Subject: A low carrier for parts racks

Hello,

We build material-flow systems for car body shops and sell them from our catalogue to plants and their integrators. Doors and panels travel in steel racks, which forklifts still move through aisles that people use. We want a low automated guided vehicle that drives under a rack, lifts it and carries it away. We expect to sell 500 a year.

The racks measure 1.2 by 0.95 m. Their corner legs leave 800 by 1,050 mm clear, and the flat underside is 315 mm above the floor. A full rack weighs up to 600 kg, with its centre within 50 mm of the middle and at most 1.0 m up. Going under, we want 20 mm of air. Within 4 s the legs must be 30 mm off the floor. The vehicle must turn on the spot inside a 1.2 m circle while the rack keeps its heading. In fenced cells the rack itself must make a quarter turn in 4 s.

Loaded, it should reach 1.8 m/s, take bends at 0.5 m/s², climb 5 % ramps and keep its grip over 4 mm dips. Its body needs 20 mm of clearance on a flat floor. It finds its way by code labels on the floor and reads another under the middle of each rack. One charge must last an eight-hour shift. Our docks have 48 V contacts about 80 mm above the floor. People walk around it, so ISO 3691-4 applies. Service tables limit its mass to 130 kg.

Works cost should stay below 14,000 euros. We are a metalworking shop that cuts, welds and machines. No single piece may need a tool dearer than 15,000 euros, and two fitters build each vehicle.

Kind regards

The designer's answer:

**What the rack asks for**

With 20 mm of air under a rack at 315, everything must fit below 295 when lowered. The rack weighs 5,886 N. My mass estimate for the vehicle is 148 kg, so 748 kg rolls. On the ramp that takes 748 × 9.81 × 0.05 = 367 N, plus about 147 N of rolling resistance at 2 %: 514 N. Starting there at 0.5 m/s² adds 374 N, which makes 888 N. In a bend, the load's offset and its height tip the vehicle with 294 + 300 N·m, about 605 N·m with the vehicle's own share.

Two driven wheels on one central axle, with casters at both ends, turn on the spot with two motors. Two steered drive units would do it too, but need four motors, and the cost aim rules them out.

**Keeping the drive wheels on the floor**

A rigid chassis fails at the foot of the ramp. With casters 368 ahead of and behind the axle, the front pair climbs 18 mm and the drive wheels hang 9 mm in the air. Sprung drive wheels fail differently: 888 N of pull at a friction of 0.5 needs 1,776 N on the wheels, and the empty vehicle weighs only 1,452 N. Such springs would lift it.

So I split the chassis and let the load press the wheels down. The rear half carries the drive wheels and two casters. The front half carries two casters and hinges on the rear half 80 ahead of the axle. The lift base is pinned to the front half 285 ahead of the axle and stands on the rear half by two links 222 behind it. By levers, the rack's weight goes 31 % to the front casters, 38 % to the drive wheels and 31 % to the rear casters. With about 570 N of vehicle weight the drive wheels carry 2,780 N, enough for 1,390 N of pull at 0.5. The ramp's foot bends the hinge by 18.4 / 288 rad, or 3.7°. Rubber stops it at 4°.

Each caster pair rocks on a lengthwise pin, so only the drive wheels resist roll. In the bend the inner wheel keeps (2,780 × 0.31 − 605) / 0.62 = 410 N. A 4 mm dip under a drive wheel and a caster at once, with the casters swivelled inward, takes 4/620 + 4/310 rad = 1.1° of the 1.5° available.

Floors of 3 mm and rails of 8 mm S355 are laser-cut and welded, which suits this shop. Pin seats are reamed through both rails afterwards, so welding distortion doesn't reach them. Shims and the bushes' flanges fill the 4 mm gaps. The pins are hardened steel in bronze bushes.

**Wheel drives**

The wheels are 200 in diameter, with polyurethane moulded round a cast aluminium core. A 750 W servo gives 2.39 N·m; through 15:1 at 90 % that is 32 N·m. The ramp needs 26 N·m per wheel, and starting on it 44 of the 90 N·m peak. A 20:1 reducer would pull harder but reach only 1.57 m/s. The reducer's own bearings carry the wheel. Each motor, reducer and milled frame slides in from the side as one module on two dowels.

**Lifting round an open middle**

Floor and rack labels both want a camera at the centre, which rules out a central column. A scissor lift starting at 10° would need 6.25 / tan 10° = 35 kN. Four ball screws at the corners leave the middle free and hold the rack level. Four motors would cost too much, so one 400 W servo drives all four screws by belt. Rack, frame and plate need 6.25 kN; the drive gives 1.27 × 12.5 × 2π / 0.005 × 0.65 = 13 kN. Ball screws run back under load, so a single broken belt would drop the rack. I fit two, either able to hold it, and the motor has a spring brake. Four guide posts share the side loads and carry the end stops.

The lift base is a 6 mm plate stiffened by ribs, spars, webs and two cheeks. The cheeks must pass over the wheel reducers and under the plate that joins the wheel frames, so only 9 mm of depth is left there.

**Turning the rack**

A slewing ring with a 262 bore keeps the view upward open. Its 120 teeth, a 20-tooth pinion and a 20:1 gearbox turn 1.27 N·m into 130 N·m at 85 %. A full rack has about 600 × (1.2² + 0.95²) / 12 = 117 kg·m², so a quarter turn takes about 2.4 s before friction. The motor rides under the lift frame and doesn't turn with the plate, so no slip ring is needed.

The top plate is 650 by 850. Milled from 40 mm plate it would start as 60 kg of aluminium, mostly chips; in 10 mm flat steel it would weigh 39 kg. Sand-cast A356, 28 deep at the ribs and 38 at the hub, with a 6 mm deck, is lighter and needs only a pattern. The lift frame is cast for the same reasons.

**Skin, people and leads**

The shells are 3 mm ABS, thermoformed and routed, because an injection mould of this size breaks the tool limit. Only small pieces such as the button recess are injection-moulded. A safety scanner looks out of a slot at each end, 154 above the floor. Contact edges, stop buttons and a safety controller complete the stop circuit. The slots leave each scanner about 200° of view, so neither sees the flanks.

The 48 V, 30 Ah battery lies across the tail and slides out sideways once the tail cover is off. Between nose and tail, power leads run along one side and most signal leads along the other, in aluminium ducts above the wheel frames. They have a free step at the hinge. The lift frame's own leads rise to it in open loops.

**Building it**

The two fitters pin the welded halves together, build the lift's screws, posts and drive on its base, set the four nuts to one height as the belts go on, and lower it in. Wheel modules, lift frame, electrics, shells, battery and top plate follow.

**Check against the brief**

- Payload, 600 kg: met for lift and drives by the figures above; the structure is to be tested, once the stress in the cheeks' 9 mm necks is worked out. I estimate 77 MPa and 1.2 mm of droop in the top plate with the rack on two end bars.
- Air under the rack: met, 25 mm. Legs raised: met, 35 mm less that droop, in about 3 s.
- Room between the legs: met, 704 by 960 mm. Turning circle: met, 1,056 mm over the contact edges.
- Rack keeps its heading: met, the turntable has no end stops and reaches 120°/s against the body's spin. Quarter turn in a fenced cell: met by calculation. Elsewhere I limit turntable and spin to 20°/s because of the blind flanks.
- Speed: met with the rack in its home position, 2.0 m/s against 1.8. With the rack turned off its home position it drives at 0.3 m/s at most, a miss: the buyer has to say whether that will do, or the scanners need further fields for the turned rack.
- Bends, ramp and dips: met by calculation. With the rack's centre 50 mm forward, I estimate 1,900 N on the rear casters at rest and 900 N less for each m/s² of braking, so they lift at 2.1 m/s²; the motors' full 90 N·m per wheel would reach 2.6. The drivers must therefore hold braking to 45 N·m per wheel, a setting that the model doesn't have yet: with rolling resistance that is (900 + 147) / 748 = 1.4 m/s², and about 640 N stays on the casters. Down the ramp the vehicle then brakes from 2.0 m/s in 2.2 m, which the scanners' long field must cover on top of the reaction time. The spring brakes alone, after a fault, come to about 2.0 m/s², close to lifting, so weaker brakes than these of 4 N·m must be chosen; both stops have to be tested.
- Ground clearance of the body: met, 22 mm, under the power board's studs. Between the caster wheels their forks come down to 17 mm; if the buyer counts them as body, other casters are needed.
- Labels: met, one camera down and one up. Dock contacts: met, 48 V at 81 mm.
- Eight hours: to be tested. 1,440 Wh allows 180 W on average, and computer, safety controller, scanners, cameras and contactors take 65 W of it. Carrying a rack at 1.8 m/s takes 147 × 1.8 = 265 W at the wheels alone, so the other 115 W cover it for at most 43 % of the shift. I need the real share from the buyer; above that the battery must grow.
- ISO 3691-4: to be assessed and tested. If slow turning doesn't protect people at the blind flanks, scanners must be added there.
- Mass: missed. I estimate 148 kg, 18 kg over. Welded steel is the price of cheap, stiff chassis halves. Before release I have to ask the buyer whether the battery and the top plate may come off for service: that takes away 12.5 kg and, in the plate's deck alone, 8 kg, and puts at most 128 kg on the table, which weighing must confirm; the lifting eyes then screw into four of the eight M8 threads that the plate's screws leave free in the slewing ring. If not, the vehicle must lose 18 kg by lightening that the model doesn't have yet, and the strength of each lightened part has to be worked out anew.
- Cost: not costed; quotes have to settle it before release. The single lift motor, castings and thermoformed shells serve it.
- Tool limit: not costed; the same shells and castings serve it. Two fitters: to be tested on the first build.
- 500 a year: these processes suit it; output is to be tested.

design.py (build123d, millimetres) builds the pieces and their assembly, and ends with product, the parts list, where each made piece names the folder of its shop programs. Its other words: bodies: what moves as one, the first standing still; joins: how the copies of a body hold; joints: a tree, each at 0 in the pose drawn; stops: copies that meet at the end of a range; loops: pins that close a linkage; couples: gears, screws, belts and cables; rolls: how it runs on the floor; cables: drawn only; order: each copy with the way it comes from, and how far; show: about six seconds of the product at work; along: threaded on before the wire is fixed; carries: the load of its use; yearly: how many are made in a year; spec: the ratings, loads, sizes and flows of such a product; drives: what moves each axis; tools: tool points with their payload. Part 1 of 4:

FILE: design.py
import functools
import math

from build123d import *


# The nose points to -y. Pieces that both ends share are drawn for the tail and turned half round for the nose.
# Heights of what the lift carries are those of the lowered lift; the assembly stands raised by STROKE.
LOW = (Align.CENTER, Align.CENTER, Align.MIN)
SIDES = (1, -1)
CORNERS = [(1, 1), (-1, 1), (-1, -1), (1, -1)]
CLEAR = {3: 3.4, 4: 4.5, 5: 5.5, 6: 6.6, 8: 9}  # clearance holes
PITCH = {3: 0.5, 4: 0.7, 5: 0.8, 6: 1, 8: 1.25}
SINK = 2.3  # countersink over screw diameter
CLINCH_HOLE, CLINCH_BODY = {4: 5.4, 5: 6.4}, {4: 7.9, 5: 8.7}

AXLE_Z, STROKE, OVERRUN = 100, 60, 1

# Skin
HALF_W, HALF_L = 342, 470  # at the shell's lower edge
BOW_R, CORNER_R = 1400, 120
HEM_Z, SHELL_TOP, SHELL_T, SHELL_DRAFT, SHELL_EDGE_R = 64, 243, 3, 3, 10
SEAM = 14  # between the halves, which rock against each other; the hinge's steel stop meets before it shuts
HATCH_INSET, SHELL_HOLE = 52, 7
TAIL_Y, TAIL_SEAM, TAIL_BAR_W, TAIL_SCREW_Y, TAIL_SCREW_Z = 312, 1.5, 40, 246, (82, 210)  # the tail comes off rearward for battery and fuse
DOOR_Y, DOOR_TOP, DOOR_R = 256, 232, 3  # under the rim the tail reaches forward, and so opens the side that the battery leaves by
STRAP_Y, STRAP_T, STRAP_MARGIN, STRAP_NOTCH_D = (237, 278), 3, 10, 32
VENT_X, VENT_Z, VENT_H = (20, 95), 214, 6
PANEL_W, PANEL_TOP, PANEL_R, PANEL_SEAM_W, PANEL_SEAM_DEPTH = 300, 122, 8, 2, 1  # the outline of the charging panel
SCANNER_GAP, PORT_GAP = 3, 3  # a pushed shell leans on the bumper beam before it meets either
ARCH_R, FLARE_R, FLARE_H, FLARE_BLEND, FLARE_FOOT = 110, 123, 6, 6, 32
TAB_Y = 136  # the flare reaches down between the ends of the contact edges
SLOT_Z, SLOT_H, LINER_T, SLOT_END_Y = 135, 36, 3, 362
SLOT_BACK, SLOT_FLAT_X, SLOT_SWEEP, SLOT_WING, SLOT_BEND_R = 400, 125, 9, 206, 12
LENS_Z, LENS_H, LENS_X, LENS_GAP, LENS_SLOT_R = 98, 15, (175, 317), 0.4, 3
LENS_BACK, LENS_ANGLE, LENS_EAR, LENS_SCREW_X = (245, 413), -23, 8, 62
POD_X, POD_Z, POD_H, POD_R = (-242, -110), 205, 50, 8
POD_PANEL_Y, POD_T, POD_RIM, POD_DRAFT = 432, 2.5, 5, 2
POD_FILLET = POD_T / 2  # in the inside corners; the panel's outside has one wall more
STOP_BUTTON_X, BUTTON_X, STOP_HOLE, BUTTON_HOLE = -145, (-188, -222), 22.3, 19.2
STOP_NOTCH = (3.2, 24.1)  # IEC 60947-5-1: the key notch's width, and the size over notch and hole
MARKER_Y, MARKER_Z, MARKER_HOLE = 235, 110, 19.6
COVER_T, COVER_INSET, COVER_HOLE_R = 3, 21, 264
EDGE_Z, EDGE_H, EDGE_OUT, EDGE_END_Y = 28, 34, 10, 140

# Chassis
FLOOR_Z, FLOOR_T = 25, 3
FLOOR_TOP = FLOOR_Z + FLOOR_T
FRONT_EDGE_Y, REAR_EDGE_Y = 56, -46  # where the two floors end, each drawn as a tail
WHEEL_NOTCH, FRONT_WELL_X, REAR_WELL_X, WELL_Y = (278, 84), 228, 205, 218
BEAM_INSET, BEAM_T, BEAM_H, LEAD_Y, LEAD_D = 5, 3, 40, 160, 8
RAIL_T, RAIL_GAP, REAR_RAIL_X, RAIL_TOP = 8, 4, 250, 166  # shims take up what the welding leaves of the gap
FRONT_RAIL_TIES, REAR_RAIL_TIES, CHEEK_TIES, RAIL_TIE_D = [(222, 134)], [(168, 110), (280, 84)], [(-228, 100), (-124, 106)], 8  # the harness is tied here
FRONT_TABS, REAR_TABS, TAB_L, TAB_PLAY = (90, 215), (-15, 215), 30, 0.2  # the rails stand in slots of the floors for welding
FRONT_RAIL_X = REAR_RAIL_X - RAIL_GAP - RAIL_T
CHEEK_X = FRONT_RAIL_X - RAIL_GAP - RAIL_T
HINGE_Y, HINGE_RANGE = -80, 4  # enough for the foot of a 5 % ramp
FRONT_PIVOT, REAR_PIVOT = (-285, 116), (222, 120)
LINK_L, LINK_W, LINK_ARM, TUBE_D, TUBE_WALL = 60, 38, 44, 25, 3  # a cross tube welds the two links into one yoke
STOP_Y, STOP_Z, STOP_HOLE_D, STOP_SLEEVE_D = -174, 134, 36, 20  # rubber meets at 4 degrees, steel at 4.6
STOP_BORE, STOP_RING_D, STOP_RING_BORE, STOP_RING_T = 8.2, 22, 14, 3
PIN_D, PIN_PLAY, PIN_L, PIN_LEAD, PIN_FLANGE_D, PIN_FLANGE_T, PIN_CIRCLE = 16, 0.05, 19.5, 1.5, 44, 4, 32
BUSH_D, BUSH_FLANGE_D, BUSH_FLANGE_T, BUSH_GRIP, BUSH_OPEN = 20, 26, 1.5, 0.045, 0.04  # s6 in H7; the bore is sold E7, and the press closes it to size
SHIM_D, SHIM_T = 22, 2.3  # DIN 988; each pack is made up to leave 0.2
CASTER_X, CASTER_Y, CASTER_H, CASTER_HOLES, CASTER_ROOM, CASTER_KEY_D = 175, 368, 84, (64, 50), 60, 18
CASTER_WHEEL_D, CASTER_TRAIL = 60, 20
BRIDGE_T, BRIDGE_R, BRIDGE_W, BRIDGE_WINDOW, BRIDGE_WINDOW_Y = 4, 8, 130, (250, 44), 350
BRIDGE_HOLE_X, BRIDGE_HOLE_D = (60, 105, 150), 30
BRIDGE_Y = (CASTER_Y - BRIDGE_W / 2, CASTER_Y + BRIDGE_W / 2)
NOTCH_X, NOTCH_Y, NOTCH_Z, NOTCH_R = 172, 383, 82, 5  # the deck's corners give way to the light boards
SWING_Z, SWING_RANGE, SWING_GAP = 55, 1.5, 8  # each pair of casters rocks about y, so that only the drive wheels set the body's roll; enough for 5 under a drive wheel and a caster at once
SWING_W, SWING_DEPTH, SWING_TAPER_X, SWING_WINDOW, SWING_WINDOW_X = 100, (53, 26), (30, 140), (90, 48), 75  # depths at the middle and at the ends
SWING_TOP, SWING_L, HUB_L = CASTER_H + BRIDGE_T, 2 * CASTER_X + CASTER_HOLES[0] + 24, BRIDGE_W - 2 * (BRIDGE_T + RAIL_GAP)
SWING_PIN_L = BRIDGE_W + PIN_LEAD
DECK_Z = SWING_TOP + SWING_GAP + BRIDGE_T
DECK_POST_X, DECK_POST_Y, DECK_BOX_AT, DECK_BOX_PITCH = 148, (322, 358), (200, 350), 60
BRACKET_T, BRACKET_R, BRACKET_W = 3, 3, 36
BRACKET_X, BRACKET_Y, BRACKET_REACH, BRACKET_FOOT, BRACKET_NOSE, BRACKET_SCREW, DOOR_BRACKET_Y = 303, 300, 22, 22, 13, (-13, 9), 254
SPLASH_Y, SPLASH_W, SPLASH_TAPER = 114, (64, 40), (12, 135)  # widths at foot and head, and the heights between which it narrows

# Wheel drives
TRACK, WHEEL_D, WHEEL_W, CORE_D, CORE_RIM_D, CORE_WEB, CORE_DRAFT = 620, 200, 50, 185, 171, (33, 42), 2
HUB_PILOT_D, HUB_CIRCLE, CORE_CHAMFER, TYRE_EDGE_R = 32, 52, 1, 3
FRAME_L, FRAME_H, FRAME_T, FRAME_R = 184, 136, 16, 10
FRAME_X = REAR_RAIL_X + RAIL_T
FRAME_BOLTS, FRAME_DOWELS, DOWEL_D, DOWEL_GRIP, TIE_SCREW_Y = (144, 100), [(80, -26), (-80, -26)], 8, 0.03, 48
FRAME_RELIEF_D, FRAME_RELIEF_DEPTH = 18, 3  # with the thinnest shim pack a hinge pin stands 1.5 proud of the rear rail
REDUCER_PILOT_D, REDUCER_FLANGE_D, REDUCER_FLANGE_T, REDUCER_CIRCLE, WHEEL_RATIO = 100, 128, 8, 116, 15
TIE_T, TIE_W, TIE_END_W, TIE_THREAD, TIE_LEAD_X = 6, 60, 116, 14, (50, 110, 170)
TIE_Z = AXLE_Z + FRAME_H / 2
DUCT_L, DUCT_W, DUCT_H, DUCT_T, DUCT_TIE_PITCH, DUCT_TIE_Z, DUCT_TIE_D = 270, 20, 30, 2, 80, 25, 4
DUCT_X, DUCT_Z = FRAME_X + DUCT_W / 2, TIE_Z + TIE_T

# Lift
BASE_Z, BASE_T, BASE_Y, BASE_WAIST_X, BASE_RIB_T, BASE_RIB_H, BASE_RIB_END_H, WEB_Y = 36, 6, 238, 120, 6, 64, 50, 129
CHEEK_ARCH_Z, CHEEK_TOP, CHEEK_FOOT_Y, CHEEK_EYE_R = 149, 158, 120, 20
SIGHT = (128, 92)  # the floor camera sees 170 x 120 of the floor through it
BASE_WINDOW = (120, 76)
SPAR_X, SPAR_T, SPAR_H, SPAR_DIP_R, SPOT_DEPTH = 74, 4, 45, 38, 0.5
BASE_TOP = BASE_Z + BASE_T
SPOT_Z = BASE_TOP - SPOT_DEPTH  # housings and posts stand on faces that are milled after welding
SCREW_X, SCREW_Y, SCREW_D, SCREW_LEAD, SCREW_TOP, JOURNAL_D = 120, 176, 20, 5, 257, 15
NUT_Z, NUT_D, NUT_L, NUT_FLANGE_D, NUT_FLANGE_T, NUT_CIRCLE = 144, 36, 51, 58, 10, 47
NUT_BORE = NUT_D + 0.5  # each nut finds its screw's axis before it is tightened
BEARING_Z, BEARING_D, BEARING_W = 76, 35, 11  # 7202 B
HOUSING_D, HOUSING_H, HOUSING_BORE, HOUSING_PILOT_D, HOUSING_CIRCLE, CAP_T, CAP_CIRCLE = 64, 57.5, 29, 36, 52, 5, 48
LOCK_NUT_D, LOCK_NUT_FLATS, LOCK_NUT_H, SCREW_SOCKET = 12, 17, 10, (8, 10)  # a socket reaches the nut, and a key holds the screw
PULLEY_Z, PULLEY_H, PULLEY_FLANGE_T, BELT_W, BELT_PITCH, SCREW_TEETH, MOTOR_TEETH = 105, 36, 1, 15, 5, 40, 32  # either of the two belts holds the load
PULLEY_HUB_D = 23  # stands on the upper bearing's inner ring, and leaves a wall over the keyway
BELT_LAND, BELT_BACK = 0.57, 1.17  # HTD 5M, from the pitch line
IDLER_D, IDLER_W, IDLER_BORE, IDLER_POST_D = 36, 35, 12, 25
IDLER_Z = PULLEY_Z + (PULLEY_H - IDLER_W) / 2
WAIST_IDLER, WRAP_IDLER, LIFT_DRIVE_Y, LIFT_RATIO = (57, 68), (50, -135), -194, 10  # for a stock belt of 1870
GEARBOX, GEARBOX_SHAFT_D, GEARBOX_PILOT_D, GEARBOX_CIRCLE, GEARBOX_FEET = 62, 16, 50, 64, (80, 36)
DRAW_Z, DRAW_DEPTH = 97, 18  # a screw through the front rib draws the gearbox forward, and the belts tight
POST_X, POST_Y, POST_D, POST_FOOT_D, POST_PILOT_D, POST_PLAY = 185, 105, 20, 30, 16, 0.12
GUIDE_D, GUIDE_L, GUIDE_FLANGE, BUFFER_T, COLLAR_T = 26, 25, (32, 3), 3, 5
BOSS_Z = NUT_Z + NUT_FLANGE_T
POST_SHOULDER_Z = BOSS_Z - GUIDE_FLANGE[1] - OVERRUN - BUFFER_T
POST_TOP = BOSS_Z + GUIDE_L + STROKE + OVERRUN + BUFFER_T
FLAG_Y, FLAG_W, FLAG_X, FLAG_DROP, FLAG_PADDLE, FLAG_SCREW_X = 30, 14, 43, 64, (41, 16), 8  # from the axis of a front screw
LIMIT_GAP, LIMIT_T, LIMIT_Y, LIMIT_W, LIMIT_FOOT, LIMIT_SET = 3, 10, -170, 26, 40, 8
LIMIT_X = SCREW_X + FLAG_X + LIMIT_GAP + LIMIT_T
LIMIT_Z = (BOSS_Z - FLAG_DROP, BOSS_Z - FLAG_DROP + FLAG_PADDLE[1] + STROKE)  # each switch trips as the paddle's edge reaches its middle
LOOP_Y, LOOP_TRAY_X, LOOP_TRAY_T, LOOP_POST_H = -135, 78, 2, 110
LOOP_POSTS = [(side * x, y) for x, y in ((62, -220), (92, -62)) for side in SIDES]
LIFT_R, LIFT_TOP, LIFT_DECK_T, LIFT_PAD_T, LIFT_RIM_W, LIFT_RIB_Z, LIFT_RIB_T, CAST_DRAFT, ROOT_R = 252, 226, 7, 14, 9, 186, 8, 1.5, 3
CUP_D, CUP_POCKET_D, CUP_FLOOR_T, GUIDE_BOSS_D, GUIDE_POCKET_D = 72, 59, 14, 46, 33
SKIRT_T, SKIRT_Z, SKIRT_H, SKIRT_PLAY, SKIRT_SEAM = 1.2, 184, 71, 0.05, 1
SKIRT_ANGLES = [12, 75, 105, 168, 192, 255, 285, 348]

# Turntable
MODULE, RING_TEETH, PINION_TEETH, BACKLASH, TURN_RATIO = 3, 120, 20, 0.15, 20
PINION_Y = MODULE * (RING_TEETH + PINION_TEETH) / 2
RING_BORE, RACE_D, RING_H, RING_STEP, INNER_CIRCLE, OUTER_CIRCLE = 262, 310, 22, 4, 282, 334
RING_TOP = LIFT_TOP + RING_STEP + RING_H
PINION_Z, PINION_W, PINION_HUB_D, PINION_HUB_L, PINION_RECESS = 229, 22, 32, 12, (22, 6)
KEY_W, KEY_L, KEYWAY_DEPTH = 5, 20, 2.3  # DIN 6885
PLATE_W, PLATE_L, PLATE_CUT, PLATE_R, PLATE_HOLE_D, LOAD_Z, MAT_T = 650, 850, 90, 60, 220, 290, 2
PLATE_TOP = LOAD_Z - MAT_T
PLATE_T, PLATE_RIBS, PLATE_RIB_Z, PLATE_RIB_W, PLATE_RIM_W, PLATE_HUB, PLATE_PILOT_H = 6, 16, 260, 11, 6, (296, 356), 2
PLATE_FOOT_INSET, PLATE_CHAMFER = 0.5, 1
PLATE_GROOVE_D, EYE_DEPTH = 254, 16  # four M8 lifting eyes screw into the plate
HOME_Y, GUARD_D, GUARD_T, GUARD_EYE_D, GUARD_CIRCLE, GUARD_POST_H, CAMERA_SCREW = -119, 208, 2, 100, 170, 40, (27, 14)

# Electrics
SCANNER, SCANNER_Y, SCANNER_BODY_H, SCANNER_HEAD_D, SCANNER_SCREW = (80, 80, 80), 418, 34, 72, (30, 14)
SCANNER_WINDOW_H, SCANNER_MIRROR_D = 32, 56  # a low type: its whole window stands in the slot, and the beam leaves through the window's middle
STAND_W, STAND_T, STAND_SCREW_X, STAND_SCREW_Y = 128, 4, 55, (388, 412)
SCANNER_Z = DECK_Z + STAND_T
PORT_W, PORT_Y, PORT_Z, PORT_H, PORT_SCREW_X = 110, 447, 71, 20, 47
DEPTH_Z, DEPTH_WINDOW, DEPTH_SCREW_X = 217, (40, 20), 26  # flush in the nose, over the scanner, where nothing cuts its view
BATTERY, BATTERY_Y, BATTERY_SCREW, BATTERY_EAR, BATTERY_GRIP = (420, 110, 119), 317, (232, 345), (22, 3), (84, 30, 30)
SLIDE_T, SLIDE_LIP, SLIDE_PLAY, SLIDE_WINDOW, SLIDE_WINDOW_PITCH = 2, 14, 1, (132, 74), 152
RESISTOR, RESISTOR_AT, RESISTOR_PITCH = (48, 98, 26), (-94, 275), 86
DRIVER, DRIVER_SCREWS = (218, 116, 40), (208, 72)
TRAY_T, TRAY_POST_H, DRIVER_Y, TRAY_WINDOW, TRAY_WINDOW_X, UPPER_TRAY_X, UPPER_TRAY_Y = 3, 50, 318, (20, 60), -128, 274, (246, 366)
UPPER_TRAY_Z = DECK_Z + TRAY_T + TRAY_POST_H
BAY_X, BAY_Y, BAY_PITCH = 290, 217, 112  # the floor between rail and side wall
SAFETY, SAFETY_AT, SAFETY_PITCH = (100, 84, 58), (-210, 310), 94
CONTACTOR_Y, CONTACTOR_PITCH, FUSE_Y, SPEAKER_AT, SPEAKER_PITCH = (186, 248), 48, 358, (282, 353), 53
PCB_T, PCB_POST_H, PCB_HOLE = 1.6, 10, 3.2
LIGHT_BOARD, POWER_BOARD, CONTROL_BOARD, PCB_MARGIN = (134, 15), (60, 116), (116, 92), 5
CONTROL_AT, POWER_AT, ANTENNA_AT = (180, 315), (-300, 215), [(262, 276), (262, 354)]
LIGHT_PLUGS = {"feed": (40, 0), "marker": (-40, 0)}
POWER_PLUGS = dict(zip(("inlet", "enable", "precharge", "converter 24", "converter 12"), [(20, y) for y in range(-40, 41, 20)]))
CONTROL_PLUGS = {
    **dict(zip(("upper limit", "rear left light", "rear right light", "rear buttons"), [(x, -35) for x in range(-40, 36, 25)])),
    **dict(zip(("speaker", "front left light", "front right light", "front buttons", "supply"), [(x, 35) for x in range(-25, 36, 15)])),
    **dict(zip(("safety", "computer", "drivers"), [(50, y) for y in (-20, 0, 20)])),
}


# ---------------------------------------------------------------- places and features
def facing(point, axis):
    """A place whose z points along axis; its y points up if the axis is level."""
    axis = Vector(axis)
    return Plane(point, x_dir=(1, 0, 0) if abs(axis.Z) > 0.9 else Vector(0, 0, 1).cross(axis), z_dir=axis).location


def circle_of(diameter, count, start=0):
    return [polar(diameter / 2, start + 360 * k / count) for k in range(count)]


def polar(radius, angle):
    return radius * math.cos(math.radians(angle)), radius * math.sin(math.radians(angle))


def four(x, y, centre=(0, 0)):
    return [(centre[0] + i * x, centre[1] + j * y) for i, j in CORNERS]


def on_top(points, z):
    return [Pos(x, y, z) for x, y in points]


def underneath(points, z):
    return [facing((x, y, z), (0, 0, -1)) for x, y in points]


def holes(points, diameter):
    """Round holes in the open sketch."""
    with Locations(*points):
        Circle(diameter / 2, mode=Mode.SUBTRACT)


def disc(diameter, z0, z1, mode=Mode.ADD):
    with Locations((0, 0, z0)):
        Cylinder(diameter / 2, z1 - z0, align=LOW, mode=mode)


def block(x, y, z0, z1, mode=Mode.ADD):
    with Locations((0, 0, z0)):
        Box(x, y, z1 - z0, align=LOW, mode=mode)


def turned(profile):
    """The solid of a (diameter, z) profile about z."""
    with BuildPart() as part:
        with BuildSketch(Plane.XZ):
            with BuildLine():
                Polyline(*[(d / 2, z) for d, z in profile], close=True)
            make_face()
        revolve(axis=Axis.Z)
    return part.part


def drill_depth(size, depth):
    """How deep the tap drill's full diameter goes under a blind thread."""
    return depth + 3 * PITCH[size]


def blind_threads(places, size, depth):
    """Tapped holes in the open part, with the tap drill's lead and point."""
    core, deep = size - PITCH[size], drill_depth(size, depth)
    hole = turned([(0, 0), (size, 0), (size, -depth), (core, -depth), (core, -deep), (0, -deep - 0.3 * core)])
    with Locations(*places):
        add(hole, mode=Mode.SUBTRACT)


def bent(points, thickness, radius):
    """The section of a strip that is folded at these corners of its middle line."""
    with BuildSketch() as section:
        with BuildLine():
            FilletPolyline(*points, radius=radius + thickness / 2)
        trace(line_width=thickness)
    return section.sketch


def gear(teeth):
    """Involute teeth of 20 degrees, one of them on +x."""
    pitch_r, pressure = MODULE * teeth / 2, math.radians(20)
    base_r, root_r, tip_r = pitch_r * math.cos(pressure), pitch_r - 1.25 * MODULE, pitch_r + MODULE

    def half(radius):
        roll = math.acos(min(base_r / radius, 1))
        return math.degrees((math.pi * MODULE / 2 - BACKLASH) / (2 * pitch_r) + math.tan(pressure) - pressure - math.tan(roll) + roll)

    radii, step, edges = (max(base_r, root_r), pitch_r, tip_r), 360 / teeth, []
    for k in range(teeth):
        up, down = ([polar(r, k * step + side * half(r)) for r in radii] for side in (-1, 1))
        feet = [polar(root_r, k * step + angle) for angle in (-half(root_r), half(root_r), step - half(root_r))]
        edges += [Edge.make_three_point_arc(*up), Edge.make_line(up[-1], down[-1]), Edge.make_three_point_arc(*down), Edge.make_line(*feet[1:])]
        if base_r > root_r:
            edges += [Edge.make_line(feet[0], up[0]), Edge.make_line(down[0], feet[1])]
    return Face(Wire(edges))


def keyway(bore, z0, z1):
    """A hub's keyway toward +x in the open part."""
    with Locations(((bore / 2 + KEYWAY_DEPTH) / 2, 0)):
        block(bore / 2 + KEYWAY_DEPTH, KEY_W, z0, z1, Mode.SUBTRACT)


def key_seat(shaft, z):
    """The place of a key in a shaft, on the floor of its seat."""
    return Plane((shaft / 2 - 3, 0, z), x_dir=(0, 0, 1), z_dir=(1, 0, 0)).location


# ---------------------------------------------------------------- skin
def lean(z):
    """How far the shell's wall stands in from its lower edge at height z."""
    return (z - HEM_Z) * math.tan(math.radians(SHELL_DRAFT))


def plan(inset):
    """The body from above, drawn in by inset."""
    with BuildSketch() as outline:
        Rectangle(2 * (HALF_W - inset), 4 * HALF_L)
        for side in SIDES:
            with Locations((0, side * (HALF_L - BOW_R))):
                Circle(BOW_R - inset, mode=Mode.INTERSECT)
        fillet(outline.vertices(), CORNER_R - inset)
    return outline.sketch


CORNER_X = HALF_W - CORNER_R
CORNER_Y = HALF_L - BOW_R + math.sqrt((BOW_R - CORNER_R) ** 2 - CORNER_X**2)
BOW_ANGLE = math.degrees(math.asin(CORNER_X / (BOW_R - CORNER_R)))


def plan_y(x, inset):
    """Where the tail's outline lies at x."""
    if abs(x) < (BOW_R - inset) * math.sin(math.radians(BOW_ANGLE)):
        return HALF_L - BOW_R + math.sqrt((BOW_R - inset) ** 2 - x**2)
    return CORNER_Y + math.sqrt((CORNER_R - inset) ** 2 - (abs(x) - CORNER_X) ** 2)


def side_wall(y, z, inset=0):
    """A plane on the +x wall, looking out."""
    tilt = math.radians(SHELL_DRAFT)
    return Plane((HALF_W - lean(z), y, z), x_dir=(0, 1, 0), z_dir=(math.cos(tilt), 0, math.sin(tilt))).offset(-inset)


@functools.cache
def tub(wall):
    """The body's plain outer form, or with wall the room inside it."""
    with BuildPart() as body:
        with BuildSketch():
            add(plan(lean(0) + wall / math.cos(math.radians(SHELL_DRAFT))))
        extrude(amount=SHELL_TOP - wall, taper=SHELL_DRAFT)
        fillet(body.edges().group_by(Axis.Z)[-1], SHELL_EDGE_R - wall)
    return body.part


@functools.cache
def hull(wall, foot):
    """The tub with a flare round each wheel, from the height foot up."""
    with BuildPart() as body:
        add(tub(wall))
        with BuildPart(mode=Mode.PRIVATE) as flare:
            radius = FLARE_R + FLARE_H + 2 - wall * math.tan(math.radians(22.5))
            touch = Vector(radius, 0).rotate(Axis.Z, SHELL_DRAFT)
            leg = touch + Vector(0, -AXLE_Z - 30).rotate(Axis.Z, SHELL_DRAFT)
            with BuildSketch(side_wall(0, AXLE_Z, wall + 2)):
                with BuildLine():
                    ThreePointArc(touch, (0, radius), (-touch.X, touch.Y))
                    Polyline(touch, leg, (-leg.X, leg.Y), (-touch.X, touch.Y))
                make_face()
            extrude(amount=FLARE_H + 2, taper=45)
        add([flare.part, mirror(flare.part, Plane.YZ, mode=Mode.PRIVATE)])
        split(bisect_by=Plane.XY.offset(foot))
        for height, blend in ((FLARE_H, FLARE_BLEND - wall), (0, FLARE_BLEND + wall)):
            level = side_wall(0, AXLE_Z, wall - height)
            middles = [(e, Vector(abs((e @ 0.5).X), (e @ 0.5).Y, (e @ 0.5).Z)) for e in body.edges()]
            fillet([e for e, p in middles if abs(level.to_local_coords(p).Z) < 0.01 and abs(p.Y) < 2 * FLARE_R and foot + 1 < p.Z < SHELL_TOP - SHELL_EDGE_R - 1], blend)
    return body.part


BRACKET_PLACES = [Location((side * (BRACKET_X - BRACKET_REACH), BRACKET_Y, FLOOR_TOP), (0, 0, 90 - 90 * side)) for side in SIDES]
DOOR_BRACKET = Location((-BRACKET_X, DOOR_BRACKET_Y, FLOOR_TOP), (0, 0, 90))
SPLASH_PLACES = [Location((side * BRACKET_X, SPLASH_Y, FLOOR_TOP), (0, 0, -90)) for side in SIDES]
COVER_SCREWS = [(side * BRACKET_X, y) for y in (BRACKET_Y, SPLASH_Y - BRACKET_REACH) for side in SIDES]


def hatch(end_y):
    """The opening under the top cover, as far as end_y."""
    with BuildSketch() as outline:
        add(plan(HATCH_INSET))
        with Locations((0, (end_y - 2 * SEAM) / 2)):
            RectangleRounded(2 * (HALF_W - HATCH_INSET), end_y + 2 * SEAM, 10, mode=Mode.INTERSECT)
    return outline.sketch


@functools.cache
def shell(hatch_y):
    """One end of the body: thermoformed, with its openings routed."""
    with BuildPart() as part:
        add(hull(0, FLARE_FOOT))
        add(hull(SHELL_T, FLOOR_Z), mode=Mode.SUBTRACT)
        split(bisect_by=Plane.ZX.offset(SEAM / 2))
        with Locations((0, TAB_Y, 0)):
            Box(3 * HALF_W, HALF_L, HEM_Z, align=(Align.CENTER, Align.MIN, Align.MIN), mode=Mode.SUBTRACT)
        with BuildSketch(Plane.XY.offset(SHELL_TOP - 2 * SHELL_T)):
            add(hatch(hatch_y))
            with Locations(*COVER_SCREWS):
                Circle(SHELL_HOLE / 2)
        extrude(amount=3 * SHELL_T, mode=Mode.SUBTRACT)
        with BuildSketch(Plane.YZ):  # wheel arches and marker lamps
            with Locations((0, AXLE_Z)):
                Circle(ARCH_R)
            with Locations((MARKER_Y, MARKER_Z)):
                Circle(MARKER_HOLE / 2)
        extrude(amount=2 * HALF_W, both=True, mode=Mode.SUBTRACT)
        with Locations((0, SLOT_END_Y, SLOT_Z - LINER_T)):  # scanner slot
            Box(3 * HALF_W, HALF_L, SLOT_H + 2 * LINER_T, align=(Align.CENTER, Align.MIN, Align.MIN), mode=Mode.SUBTRACT)
        with BuildSketch(Plane.XZ.offset(-SLOT_END_Y)):  # light strips and button pod
            with Locations(*[(side * sum(LENS_X) / 2, LENS_Z + LENS_H / 2) for side in SIDES]):
                RectangleRounded(LENS_X[1] - LENS_X[0], LENS_H + 2 * LENS_GAP, LENS_SLOT_R)
            with Locations((sum(POD_X) / 2, POD_Z)):
                RectangleRounded(POD_X[1] - POD_X[0], POD_H, POD_R)
        extrude(amount=-HALF_L, mode=Mode.SUBTRACT)
    return part.part


DEPTH_PLACE = Plane(facing((0, HALF_L - lean(DEPTH_Z), DEPTH_Z), (0, *polar(1, SHELL_DRAFT)))).location
DEPTH_OPENING = (DEPTH_WINDOW[0] + 1, DEPTH_WINDOW[1] + 1, 3)
DEPTH_SCREWS = [DEPTH_PLACE * Pos(side * DEPTH_SCREW_X, 0) for side in SIDES]


def make_front_shell():
    with BuildPart() as part:
        add(shell(HALF_L))
        with BuildSketch(Plane.XZ.offset(-SLOT_END_Y)), Locations((0, DEPTH_Z)):  # the depth camera's window
            RectangleRounded(*DEPTH_OPENING)
        extrude(amount=-HALF_L, mode=Mode.SUBTRACT)
        with Locations(*DEPTH_SCREWS):
            Hole(CLEAR[3] / 2, 2 * SHELL_T)
    return part.part


def behind_seam(gap, radius=0):
    """The room behind the stepped seam of the tail, so far from the rear shell's edge."""
    door_y, rim_y, top = DOOR_Y + gap, TAIL_Y + gap, DOOR_TOP - gap
    with BuildPart() as room:
        with BuildSketch(Plane.YZ) as outline:
            Polygon((door_y, 0), (2 * HALF_L, 0), (2 * HALF_L, LOAD_Z), (rim_y, LOAD_Z), (rim_y, top), (door_y, top), align=None)
            if radius:
                fillet(outline.vertices().group_by(Axis.X)[0].sort_by(Axis.Y)[-1], radius)
        extrude(amount=2 * HALF_W, both=True)
    return room.part


def make_rear_shell():
    """The two sides of the rear half, tied by a bar under the top cover."""
    with BuildPart() as part:
        add(shell(TAIL_Y - TAIL_BAR_W))
        add(behind_seam(0, DOOR_R), mode=Mode.SUBTRACT)
        with Locations(*TAIL_SCREWS):
            Hole(CLEAR[5] / 2, 2 * SHELL_T)
    return part.part


def on_both_sides(y, z, inset=0):
    """A place on each side wall, looking out."""
    return [Rot(0, 0, 90 - 90 * side) * side_wall(side * y, z, inset).location for side in SIDES]


TAIL_SCREWS = [place for pair in zip(*[on_both_sides(TAIL_SCREW_Y, z) for z in TAIL_SCREW_Z]) for place in pair]


def make_tail_cover():
    with BuildPart() as part:
        add(shell(HALF_L))
        add(behind_seam(TAIL_SEAM), mode=Mode.INTERSECT)
        with BuildSketch(Plane.XZ.offset(-SLOT_END_Y)):
            with Locations((0, HEM_Z)):  # notch for the charging port
                RectangleRounded(PORT_W + 2 * PORT_GAP, 2 * (PORT_Z + PORT_H + PORT_GAP - HEM_Z), LENS_SLOT_R)
            with Locations(*[(side * sum(VENT_X) / 2, VENT_Z) for side in SIDES]):
                SlotOverall(VENT_X[1] - VENT_X[0], VENT_H)
        extrude(amount=-HALF_L, mode=Mode.SUBTRACT)
        with BuildPart(mode=Mode.SUBTRACT):  # the seam round the charging panel
            with BuildSketch(Plane.XZ.offset(-SLOT_END_Y)):
                for grow, mode in ((PANEL_SEAM_W / 2, Mode.ADD), (-PANEL_SEAM_W / 2, Mode.SUBTRACT)):
                    RectangleRounded(PANEL_W + 2 * grow, 2 * (PANEL_TOP + grow), PANEL_R + grow, mode=mode)
            extrude(amount=-HALF_L)
            add(tub(PANEL_SEAM_DEPTH), mode=Mode.SUBTRACT)
    return part.part


STRAP_PITCH = (TAIL_SCREW_Z[1] - TAIL_SCREW_Z[0]) / math.cos(math.radians(SHELL_DRAFT))
STRAP_NUTS = [(0, side * STRAP_PITCH / 2) for side in SIDES]


def make_tail_strap():
    """Bonded inside the tail cover, it laps under the rear shell, round the marker lamp's nut; the origin is between its nuts."""
    with BuildPart() as part:
        with BuildSketch():
            with Locations((sum(STRAP_Y) / 2 - TAIL_SCREW_Y, 0)):
                RectangleRounded(STRAP_Y[1] - STRAP_Y[0], STRAP_PITCH + 2 * STRAP_MARGIN, 4)
            holes(STRAP_NUTS, CLINCH_HOLE[4])
            holes([(MARKER_Y - TAIL_SCREW_Y, MARKER_Z - sum(TAIL_SCREW_Z) / 2)], STRAP_NOTCH_D)
        extrude(amount=STRAP_T)
    return part.part


def make_top_cover():
    with BuildPart() as part:
        with BuildSketch():
            add(plan(COVER_INSET))
            split(bisect_by=Plane.ZX.offset(SEAM / 2))
            Circle(COVER_HOLE_R, mode=Mode.SUBTRACT)
            holes(COVER_SCREWS, CLEAR[6])
        extrude(amount=COVER_T)
    return part.part


def slot_plate(z, notch, notch_r):
    """Floor or roof of the scanner slot, flush with the shell at height z; its notch lets it slide off the scanner."""
    back, knee = SLOT_BACK - LINER_T - 1, SLOT_FLAT_X - 15
    run = (back - SLOT_END_Y) / math.tan(math.radians(SLOT_SWEEP))
    with BuildPart() as part:
        with BuildSketch():
            add(plan(lean(z)))
            split(bisect_by=Plane.ZX.offset(SLOT_END_Y))
            Polygon((knee, back), (-knee, back), (-knee - run, SLOT_END_Y), (knee + run, SLOT_END_Y), align=None, mode=Mode.SUBTRACT)
            with Locations((0, SCANNER_Y - notch / 2)):
                RectangleRounded(notch, 2 * notch, notch_r, mode=Mode.SUBTRACT)
        extrude(amount=LINER_T)
    return part.part


SCANNER_NOTCH = SCANNER[0] + 2 * SCANNER_GAP


def make_slot_floor():
    return slot_plate(SLOT_Z, SCANNER_NOTCH, 8)


def make_slot_roof():
    return slot_plate(SLOT_Z + SLOT_H + LINER_T, SCANNER_HEAD_D + 2 * SCANNER_GAP, SCANNER_HEAD_D / 2)


SLOT_KNEE = Vector(-SLOT_FLAT_X, SLOT_BACK - LINER_T / 2)
SLOT_SECTION = [(point.X, point.Y) for point in (SLOT_KNEE + polar(SLOT_WING, 180 + SLOT_SWEEP), SLOT_KNEE, Vector(-SCANNER_NOTCH / 2, SLOT_KNEE.Y))]


def make_slot_wall():
    """The back of the slot on one side of the scanner, swept so that the fan reaches past the corner; turned over, it fits the other side."""
    with BuildPart() as part:
        with BuildSketch(Plane.XY.offset(-SLOT_H / 2)):
            add(bent(SLOT_SECTION, LINER_T, SLOT_BEND_R))
        extrude(amount=SLOT_H, dir=(0, 0, 1))
    return part.part


LENS_PLANE = Plane((*LENS_BACK, 0), x_dir=(*polar(-1, LENS_ANGLE), 0), z_dir=(*polar(1, LENS_ANGLE + 90), 0))
LIGHT_BOARD_HOLES = [(side * LENS_SCREW_X, 0) for side in SIDES]
LENS_SCREWS = [LENS_PLANE.location * place for place in underneath(LIGHT_BOARD_HOLES, 0)]


def make_light_lens():
    """An opal light guide that fills a corner's slot; turned over, it fits the other corner."""
    with BuildPart() as part:
        with BuildSketch(Plane.XY.offset(-LENS_H / 2)):
            for inset, reach in ((lean(LENS_Z + LENS_H / 2), -LENS_SLOT_R), (lean(LENS_Z + LENS_H) + SHELL_T + 0.1, LENS_EAR)):
                with BuildSketch():
                    add(plan(inset))
                    with Locations((sum(LENS_X) / 2, HALF_L)):
                        Rectangle(LENS_X[1] - LENS_X[0] + 2 * reach, HALF_L, mode=Mode.INTERSECT)
            split(bisect_by=LENS_PLANE)
            with Locations(Location(LENS_BACK, LENS_ANGLE)):  # room for the LEDs
                RectangleRounded(2 * LENS_SCREW_X - 12, 8, 2, mode=Mode.SUBTRACT)
        extrude(amount=LENS_H, dir=(0, 0, 1))
        blind_threads(LENS_SCREWS, 3, 8)
    return part.part


def pod_prism(grow, y, radius=0):
    """The pod's outline, grown, from y outward with its draft, and rounded at y."""
    mouth = plan_y(POD_X[1], lean(POD_Z) + SHELL_T)
    grow -= (mouth - y) * math.tan(math.radians(POD_DRAFT))
    with BuildPart() as prism:
        with BuildSketch(Plane(facing((sum(POD_X) / 2, y, POD_Z), (0, 1, 0)))):
            RectangleRounded(POD_X[1] - POD_X[0] + 2 * grow, POD_H + 2 * grow, POD_R + grow)
        extrude(amount=HALF_L - y, taper=-POD_DRAFT)
        if radius:
            fillet(prism.edges().group_by(Axis.Y)[0], radius)
    return prism.part


def pod_holes():
    """The buttons' holes on the back of the panel."""
    with BuildSketch() as openings:
        with Locations((-STOP_BUTTON_X, 0)):
            Circle(STOP_HOLE / 2)
            Rectangle(STOP_NOTCH[0], STOP_NOTCH[1] - STOP_HOLE / 2, align=(Align.CENTER, Align.MIN))
        with Locations(*[(-x, 0) for x in BUTTON_X]):
            Circle(BUTTON_HOLE / 2)
    return facing((0, POD_PANEL_Y - POD_T, POD_Z), (0, 1, 0)) * openings.sketch


def make_button_pod():
    """A recess behind the shell that keeps the buttons inside the bumper's line."""
    with BuildPart() as part:
        add(pod_prism(POD_RIM, POD_PANEL_Y))
        add(tub(SHELL_T + POD_T), mode=Mode.SUBTRACT)
        add(pod_prism(POD_T, POD_PANEL_Y - POD_T, POD_FILLET + POD_T))
        fillet(part.edges(Select.NEW), POD_FILLET)  # the root of the rim
        add(tub(SHELL_T), mode=Mode.INTERSECT)
        add(pod_prism(0, POD_PANEL_Y, POD_FILLET), mode=Mode.SUBTRACT)
        extrude(pod_holes(), amount=POD_T, dir=(0, 1, 0), mode=Mode.SUBTRACT)
    return part.part


def rim_band(outer, inner, z, height):
    """A band round one end of the body, between two insets."""
    with BuildPart() as band:
        with BuildSketch(Plane.XY.offset(z)):
            add(plan(outer))
            add(plan(inner), mode=Mode.SUBTRACT)
            split(bisect_by=Plane.ZX.offset(EDGE_END_Y))
        extrude(amount=height, dir=(0, 0, 1))
    return band.part


def make_contact_edge():
    with BuildPart() as part:
        with BuildSketch(Plane.XY.offset(EDGE_Z)):
            add(plan(-EDGE_OUT))
        extrude(amount=EDGE_H)
        fillet(part.edges().filter_by(Plane.XY), EDGE_OUT - 2)
        add(rim_band(-2 * EDGE_OUT, BEAM_INSET, 0, HEM_Z), mode=Mode.INTERSECT)
    return part.part


# ---------------------------------------------------------------- chassis
CASTER_SCREWS = [p for side in SIDES for p in four(CASTER_HOLES[0] / 2, CASTER_HOLES[1] / 2, (side * CASTER_X, 0))]
DECK_POSTS = [(side * DECK_POST_X, y) for side in SIDES for y in DECK_POST_Y]
DECK_BOX_SCREWS = [(side * DECK_BOX_AT[0] + way * DECK_BOX_PITCH / 2, DECK_BOX_AT[1]) for side in SIDES for way in SIDES]
FUSE_FEET = [(BAY_X, FUSE_Y + side * DECK_BOX_PITCH / 2) for side in SIDES]
BATTERY_SCREWS = [(side * BATTERY_SCREW[0], BATTERY_SCREW[1]) for side in SIDES]
BRACKET_HOLES = [(BRACKET_SCREW[0], side * BRACKET_SCREW[1]) for side in SIDES]
FRONT_BRACKET_FEET, REAR_BRACKET_FEET = ([tuple((place * Pos(hole)).position)[:2] for place in brackets + SPLASH_PLACES for hole in BRACKET_HOLES]
                                         for brackets in (BRACKET_PLACES, [BRACKET_PLACES[0], DOOR_BRACKET]))
STAND_FEET = [(side * STAND_SCREW_X, y) for side in SIDES for y in STAND_SCREW_Y]
RESISTOR_FEET = [(RESISTOR_AT[0] + side * RESISTOR_PITCH / 2, RESISTOR_AT[1]) for side in SIDES]
CONTACTOR_FEET = [(BAY_X, y + side * CONTACTOR_PITCH / 2) for y in CONTACTOR_Y for side in SIDES]
COMPUTER_FEET = [(BAY_X, BAY_Y + side * BAY_PITCH / 2) for side in SIDES]
SPEAKER_FEET = four(SPEAKER_PITCH / 2, SPEAKER_PITCH / 2, SPEAKER_AT)
GRILLE = {7: [(SPEAKER_AT[0] + x, SPEAKER_AT[1] + y) for x, y in [(0, 0), *circle_of(24, 6), *circle_of(46, 12)]]}


def board_holes(size, centre=(0, 0)):
    return four(size[0] / 2 - PCB_MARGIN, size[1] / 2 - PCB_MARGIN, centre)


FRONT_FLOOR_TAPS = {4: FRONT_BRACKET_FEET + COMPUTER_FEET + RESISTOR_FEET, 3: SPEAKER_FEET + board_holes(POWER_BOARD, POWER_AT)}
REAR_FLOOR_TAPS = {4: REAR_BRACKET_FEET + CONTACTOR_FEET + FUSE_FEET}


def floor(edge_y, well_x, rail_x, tabs, openings):
    """A floor plate, open under the lift base and the swing axle and round the wheels."""
    with BuildPart() as part:
        with BuildSketch():
            add(plan(BEAM_INSET))
            split(bisect_by=Plane.ZX.offset(edge_y))
            with GridLocations(2 * WHEEL_NOTCH[0] + 100, 0, 2, 1):
                RectangleRounded(100, 2 * WHEEL_NOTCH[1], 8, mode=Mode.SUBTRACT)
            RectangleRounded(2 * well_x, 2 * WELL_Y, 30, mode=Mode.SUBTRACT)
            with Locations(*[(side * (rail_x + RAIL_T / 2), y) for side in SIDES for y in tabs]):
                Rectangle(RAIL_T + TAB_PLAY, TAB_L + TAB_PLAY, mode=Mode.SUBTRACT)
            with Locations((0, CASTER_Y)):
                RectangleRounded(2 * (CASTER_X + CASTER_ROOM), BRIDGE_W - 2 * BRIDGE_T, 30, mode=Mode.SUBTRACT)
            for size, points in openings.items():
                holes(points, size)
        extrude(amount=FLOOR_T, dir=(0, 0, 1))
    return part.part


def make_front_floor():
    return floor(FRONT_EDGE_Y, FRONT_WELL_X, FRONT_RAIL_X, FRONT_TABS, {**FRONT_FLOOR_TAPS, **GRILLE})


def make_rear_floor():
    return floor(REAR_EDGE_Y, REAR_WELL_X, REAR_RAIL_X, REAR_TABS, REAR_FLOOR_TAPS)


def make_bumper_beam():
    with BuildPart() as part:
        add(rim_band(BEAM_INSET, BEAM_INSET + BEAM_T, 0, BEAM_H))
        with Locations(facing((0, LEAD_Y, BEAM_H / 2), (1, 0, 0))):  # for the contact edge's lead
            Hole(LEAD_D / 2)
    return part.part


def make_lead_grommet():
    return turned([(4.5, -BEAM_T), (LEAD_D, -BEAM_T), (LEAD_D, 0), (12, 0), (12, 2), (4.5, 2)])


def pin_screws(y, z):
    return [(y + u, z + v) for u, v in circle_of(PIN_CIRCLE, 3, 90)]


LINK_FOOT = (REAR_PIVOT[0], REAR_PIVOT[1] - LINK_L)
FRONT_RAIL_PINS = [(-HINGE_Y, AXLE_Z), (-FRONT_PIVOT[0], FRONT_PIVOT[1])]
FRONT_RAIL_TAPS = {5: [p for pin in FRONT_RAIL_PINS for p in pin_screws(*pin)], 8: [(-STOP_Y, STOP_Z)]}
FRONT_RAIL_SEATS = {PIN_D: FRONT_RAIL_PINS}
REAR_RAIL_TAPS = {5: pin_screws(*LINK_FOOT), 8: four(FRAME_BOLTS[0] / 2, FRAME_BOLTS[1] / 2, (0, AXLE_Z))}
REAR_RAIL_SEATS = {PIN_D: [LINK_FOOT], BUSH_D: [(HINGE_Y, AXLE_Z)], DOWEL_D - DOWEL_GRIP: [(y, AXLE_Z + z) for y, z in FRAME_DOWELS]}
RAIL_TAIL = [(BRIDGE_Y[1], FLOOR_TOP), (BRIDGE_Y[1], NOTCH_Z), (NOTCH_Y + DECK_Z - NOTCH_Z, NOTCH_Z), (NOTCH_Y, DECK_Z)]  # beside the caster bridge
RAIL_TAIL_HOLES = [(CASTER_Y + side * 27, (FLOOR_TOP + NOTCH_Z) / 2) for side in SIDES]


def rail_tabs(tabs):
    """A rail's tabs in the open sketch."""
    with Locations(*[(y, FLOOR_TOP) for y in tabs]):
        Rectangle(TAB_L, FLOOR_T - 0.5, align=(Align.CENTER, Align.MAX))


def make_front_rail():
    top = [(-FRONT_PIVOT[0] + 40, DECK_Z), (-FRONT_PIVOT[0] + 20, FRONT_PIVOT[1] + 26), (-STOP_Y, STOP_Z + 18), (FRONT_EDGE_Y + 50, STOP_Z + 18), (FRONT_EDGE_Y, AXLE_Z + 25)]
    with BuildPart() as part:
        with BuildSketch() as outline:
            Polygon((FRONT_EDGE_Y, FLOOR_TOP), *RAIL_TAIL, *top, align=None)
            fillet([v for v in outline.vertices() if v.Y > DECK_Z + 1], 20)
            rail_tabs(FRONT_TABS)
            holes([(137, 80), (203, 80)], 56)
            holes([(266, 64), *RAIL_TAIL_HOLES], 38)
            holes(FRONT_RAIL_TIES, RAIL_TIE_D)
            for size, points in [*FRONT_RAIL_TAPS.items(), *FRONT_RAIL_SEATS.items()]:
                holes(points, size)
        extrude(amount=RAIL_T)
    return part.part


def make_rear_rail():
    """Carries a wheel frame, reaches forward past the hinge to the stop, and runs low at the tail, where the battery slides over it."""
    nose = [(STOP_Y - 32, RAIL_TOP), (STOP_Y - 32, STOP_Z - 32), (HINGE_Y - 50, STOP_Z - 40), (HINGE_Y - 15, FLOOR_TOP + 7), (REAR_EDGE_Y, FLOOR_TOP + 7)]
    with BuildPart() as part:
        with BuildSketch() as outline:
            Polygon((REAR_EDGE_Y, FLOOR_TOP), *RAIL_TAIL, (LINK_FOOT[0], DECK_Z), (FRAME_L / 2 + 8, RAIL_TOP), *nose, align=None)
            fillet([v for v in outline.vertices() if v.X < HINGE_Y or v.Y > STOP_Z], 20)
            rail_tabs(REAR_TABS)
            with Locations((0, AXLE_Z + 2)):
                RectangleRounded(90, 98, 14, mode=Mode.SUBTRACT)  # the gearmotor passes
            holes([(STOP_Y, STOP_Z)], STOP_HOLE_D)
            holes([(130, 84)], 56)
            holes(RAIL_TAIL_HOLES, 38)
            holes(REAR_RAIL_TIES, RAIL_TIE_D)
            for size, points in [*REAR_RAIL_TAPS.items(), *REAR_RAIL_SEATS.items()]:
                holes(points, size)
        extrude(amount=RAIL_T)
    return part.part


def channel_section(width, foot, top, thickness):
    """The middle line of a channel of this outer width, from the tip of one leg over its back at the height top."""
    back = top + math.copysign(thickness / 2, foot - top)
    return [(side * (width - thickness) / 2, z) for side in (-1, 1) for z in (back, foot)[::side]]


FRONT_BRIDGE_TAPS, REAR_BRIDGE_TAPS = {5: DECK_POSTS, 4: STAND_FEET + DECK_BOX_SCREWS}, {5: BATTERY_SCREWS, 4: STAND_FEET}
BRIDGE_SECTION = [(CASTER_Y + y, z) for y, z in channel_section(BRIDGE_W, FLOOR_TOP, DECK_Z, BRIDGE_T)]
CASTER_KEY_HOLES = [(x, CASTER_Y + y) for x, y in CASTER_SCREWS if abs(x) < NOTCH_X or CASTER_Y + y < NOTCH_Y]  # the casters' screws rise into them
BRIDGE_HOLES = [(side * x, 0) for side in SIDES for x in BRIDGE_HOLE_X]
SWING_PIN = facing((0, BRIDGE_Y[0], SWING_Z), (0, -1, 0))
SWING_SCREWS = [SWING_PIN * Pos(point) for point in pin_screws(0, 0)]

def caster_bridge(half_w, taps):
    """A channel from rail to rail: the swing axle rocks inside it, on a pin through both legs."""
    with BuildPart() as part:
        with BuildSketch(Plane.YZ):
            add(bent(BRIDGE_SECTION, BRIDGE_T, BRIDGE_R))
        extrude(amount=half_w, both=True)
        with BuildSketch(Plane.XY.offset(DECK_Z)):
            with Locations((0, BRIDGE_WINDOW_Y)):
                RectangleRounded(*BRIDGE_WINDOW, 10)
            with Locations((0, NOTCH_Y)), GridLocations(2 * NOTCH_X + BRIDGE_W, 0, 2, 1):
                RectangleRounded(BRIDGE_W, BRIDGE_W, NOTCH_R, align=(Align.CENTER, Align.MIN))
        extrude(amount=-BRIDGE_T - BRIDGE_R, mode=Mode.SUBTRACT)
        with BuildSketch(Plane.XZ.offset(-BRIDGE_Y[1])), Locations((0, NOTCH_Z)), GridLocations(2 * NOTCH_X + BRIDGE_W, 0, 2, 1):
            RectangleRounded(BRIDGE_W, BRIDGE_W, NOTCH_R, align=(Align.CENTER, Align.MIN))
        extrude(amount=2 * BRIDGE_T, mode=Mode.SUBTRACT)
        for size, points in [(CASTER_KEY_D, CASTER_KEY_HOLES), *taps.items()]:
            with Locations(*on_top(points, DECK_Z)):
                Hole(size / 2, BRIDGE_T)
        with Locations(SWING_PIN):
            Hole(PIN_D / 2)
            with Locations(*BRIDGE_HOLES):
                Hole(BRIDGE_HOLE_D / 2)
        with Locations(*SWING_SCREWS):
            Hole(2.5, BRIDGE_T)
    return part.part


def make_front_caster_bridge():
    return caster_bridge(FRONT_RAIL_X, FRONT_BRIDGE_TAPS)


def make_rear_caster_bridge():
    return caster_bridge(REAR_RAIL_X, REAR_BRIDGE_TAPS)


SWING_SECTION = channel_section(SWING_W, SWING_TOP - SWING_DEPTH[0], SWING_TOP, BRIDGE_T)
SWING_EDGE = [(x, SWING_TOP - depth) for x, depth in (*zip(SWING_TAPER_X, SWING_DEPTH), (SWING_L / 2, SWING_DEPTH[1]))]


def make_swing_axle():
    """A channel with a caster under each end; its legs are deep at the hub and shallow where the casters swivel."""
    half = [*SWING_EDGE, (SWING_L / 2, SWING_TOP)]
    with BuildPart() as part:
        with BuildSketch(Plane.YZ):
            add(bent(SWING_SECTION, BRIDGE_T, BRIDGE_R))
        extrude(amount=SWING_L / 2, both=True)
        with BuildSketch(Plane.XZ):
            Polygon(*half, *[(-x, z) for x, z in half[::-1]], align=None)
            holes([(0, SWING_Z)], TUBE_D + TAB_PLAY)
        extrude(amount=SWING_W, both=True, mode=Mode.INTERSECT)
        with BuildSketch(Plane.XY.offset(SWING_TOP)):
            with GridLocations(2 * SWING_WINDOW_X, 0, 2, 1):
                RectangleRounded(*SWING_WINDOW, 12)
            with Locations(*CASTER_SCREWS):
                Circle(CLEAR[8] / 2)
        extrude(amount=-BRIDGE_T, mode=Mode.SUBTRACT)
    return part.part


def make_axle_hub():
    return ring(TUBE_D, BUSH_D, HUB_L)


def pin_profile(length):
    return [(0, -length), (PIN_D - 2, -length), (PIN_D - PIN_PLAY, PIN_LEAD - length), (PIN_D - PIN_PLAY, -2), (PIN_D - 1, -2), (PIN_D - 1, 0),
            (PIN_FLANGE_D, 0), (PIN_FLANGE_D, PIN_FLANGE_T - 0.5), (PIN_FLANGE_D - 1, PIN_FLANGE_T), (0, PIN_FLANGE_T)]


def flanged_pin(length):
    with BuildPart() as part:
        add(turned(pin_profile(length)))
        with Locations(*on_top(pin_screws(0, 0), PIN_FLANGE_T)):
            Hole(CLEAR[5] / 2)
    return part.part


def make_pivot_pin():
    return flanged_pin(PIN_L)


def make_swing_pin():
    return flanged_pin(SWING_PIN_L)


def make_pivot_bush():
    with BuildPart() as part:
        disc(BUSH_FLANGE_D, 0, BUSH_FLANGE_T)
        disc(BUSH_D + BUSH_GRIP, -RAIL_T, 0)
        Hole((PIN_D + BUSH_OPEN) / 2)
    return part.part


LINK_EYES = [(0, 0), (0, LINK_L)]


def make_link():
    """Both bushes sit in it, so that both pins bear in its middle plane; its arm takes the cross tube."""
    with BuildPart() as part:
        with BuildSketch() as outline:
            SlotCenterPoint((0, LINK_L / 2), (0, LINK_L), LINK_W)
            SlotCenterPoint((LINK_ARM / 2, 0), (LINK_ARM, 0), LINK_W)
            fillet(outline.vertices().sort_by_distance((LINK_W / 2, LINK_W / 2))[0], 12)
            holes(LINK_EYES, BUSH_D)
            holes([(LINK_ARM, 0)], TUBE_D + TAB_PLAY)
        extrude(amount=RAIL_T)
    return part.part


CROSS_TUBE_L = 2 * (FRONT_RAIL_X + RAIL_T - 1)


def make_cross_tube():
    return ring(TUBE_D, TUBE_D - 2 * TUBE_WALL, CROSS_TUBE_L)


def ring(outside, bore, height):
    with BuildPart() as part:
        disc(outside, 0, height)
        Hole(bore / 2)
    return part.part


STOP_L = RAIL_GAP + RAIL_T
STOP_PROFILE = [(STOP_RING_BORE - 1, STOP_L), (STOP_RING_BORE, STOP_L - 0.5), (STOP_RING_BORE, STOP_L - STOP_RING_T), (STOP_SLEEVE_D - 1, STOP_L - STOP_RING_T),
                (STOP_SLEEVE_D, STOP_L - STOP_RING_T - 0.5), (STOP_SLEEVE_D, 0)]


def make_stop_sleeve():
    """The hinge's hard stop; its rubber ring meets the rear rail first, and softens the knock."""
    with BuildPart() as part:
        add(turned([(0, STOP_L), *STOP_PROFILE, (0, 0)]))
        Hole(STOP_BORE / 2)
    return part.part


def make_stop_ring():
    return ring(STOP_RING_D, STOP_RING_BORE, STOP_RING_T)


BRACKET_H = SHELL_TOP - SHELL_T - FLOOR_TOP
DOOR_REACH = BRACKET_Y - DOOR_BRACKET_Y
SPLASH_EDGE = [(width / 2, z) for width, z in zip(SPLASH_W, SPLASH_TAPER)]


def bracket_section(reach):
    return [(-BRACKET_FOOT, BRACKET_T / 2), (0, BRACKET_T / 2), (0, BRACKET_H - BRACKET_T / 2), (reach + BRACKET_NOSE, BRACKET_H - BRACKET_T / 2)]


def z_bracket(width, reach=BRACKET_REACH):
    """A Z of sheet from floor to shell; the origin is under the middle of its web."""
    with BuildPart() as part:
        with BuildSketch(Plane.XZ):
            add(bent(bracket_section(reach), BRACKET_T, BRACKET_R))
        extrude(amount=width / 2, both=True)
        with Locations(*BRACKET_HOLES):
            Hole(CLEAR[4] / 2)
        with Locations((reach, 0, BRACKET_H)):
            Hole(CLINCH_HOLE[5] / 2)
    return part.part


def make_shell_bracket():
    return z_bracket(BRACKET_W)


def make_door_bracket():
    """Stands ahead of the battery's way out, and reaches over it."""
    return z_bracket(BRACKET_W, DOOR_REACH)


def make_splash_wall():
    """Stands across the tyre's track, between it and the electrics, and carries the shell."""
    half = [(SPLASH_W[0] / 2, 0), *SPLASH_EDGE, (SPLASH_W[1] / 2, BRACKET_H)]
    with BuildPart() as part:
        add(z_bracket(SPLASH_W[0]))
        with BuildSketch(Plane.YZ):
            Polygon(*half, *[(-y, z) for y, z in half[::-1]], align=None)
        extrude(amount=BRACKET_REACH + BRACKET_NOSE, both=True, mode=Mode.INTERSECT)
    return part.part


def make_caster_plate():
    with BuildPart() as part:
        with BuildSketch():
            RectangleRounded(CASTER_HOLES[0] + 20, CASTER_HOLES[1] + 20, 10)
            holes(four(CASTER_HOLES[0] / 2, CASTER_HOLES[1] / 2), 8)
        extrude(amount=-8)
        disc(62, -15, -8)
        disc(40, -15, -9, Mode.SUBTRACT)
        disc(48, -12, -9, Mode.SUBTRACT)  # race
    return part.part


def make_caster_fork():
    axle = (CASTER_TRAIL, CASTER_WHEEL_D / 2 - CASTER_H)
    with BuildPart() as part:
        disc(47.9, -11.95, -9.05)
        disc(39.9, -15.1, -11)
        disc(62, -21, -15.1)
        with BuildSketch(Plane.YZ):
            Polygon((-24, -20), (axle[0] - 12, axle[1] - 5), (axle[0] + 13, axle[1]), (28, -20), align=None)
            with Locations(axle):
                Circle(13)
            holes([axle], 12)
        extrude(amount=5, both=True)
    return part.part


def make_caster_wheels():
    with BuildPart() as part:
        for z in (-27, 5.2):
            disc(CASTER_WHEEL_D, z, z + 21.8)
        fillet(part.edges(), 2)
        disc(11.95, -6, 6)
        for z in (-27, 25):
            disc(40, z, z + 2, Mode.SUBTRACT)
    return part.part


# ---------------------------------------------------------------- wheel drives
FRAME_TOP_HOLES = [facing((side * TIE_SCREW_Y, FRAME_H / 2, FRAME_T / 2), (0, 1, 0)) for side in SIDES]
FRAME_RELIEFS = [(side * HINGE_Y, 0) for side in SIDES]  # one for each side of the body
FRAME_SINK, FRAME_DOWEL_HOLE, FRAME_DOWEL_SLOT = (15, 8), DOWEL_D + 0.02, 1.5


def make_wheel_frame():
    with BuildPart() as part:
        with BuildSketch():
            RectangleRounded(FRAME_L, FRAME_H, FRAME_R)
            holes([(0, 0)], REDUCER_PILOT_D)
            holes(circle_of(REDUCER_CIRCLE, 6), 6)
            holes(FRAME_DOWELS[:1], FRAME_DOWEL_HOLE)  # one dowel locates, the other clocks in a slot
            with Locations(FRAME_DOWELS[1]):
                SlotCenterToCenter(FRAME_DOWEL_SLOT, FRAME_DOWEL_HOLE, mode=Mode.SUBTRACT)
        extrude(amount=FRAME_T)
        chamfer(part.edges().filter_by(GeomType.CIRCLE).filter_by(lambda e: e.radius == REDUCER_PILOT_D / 2).sort_by(Axis.Z)[-1], 0.5)
        with Locations(*on_top(four(FRAME_BOLTS[0] / 2, FRAME_BOLTS[1] / 2), FRAME_T)):
            CounterBoreHole(CLEAR[8] / 2, FRAME_SINK[0] / 2, FRAME_SINK[1])
        with Locations(*FRAME_RELIEFS):
            disc(FRAME_RELIEF_D, 0, FRAME_RELIEF_DEPTH, Mode.SUBTRACT)
        blind_threads(FRAME_TOP_HOLES, 6, TIE_THREAD)
    return part.part
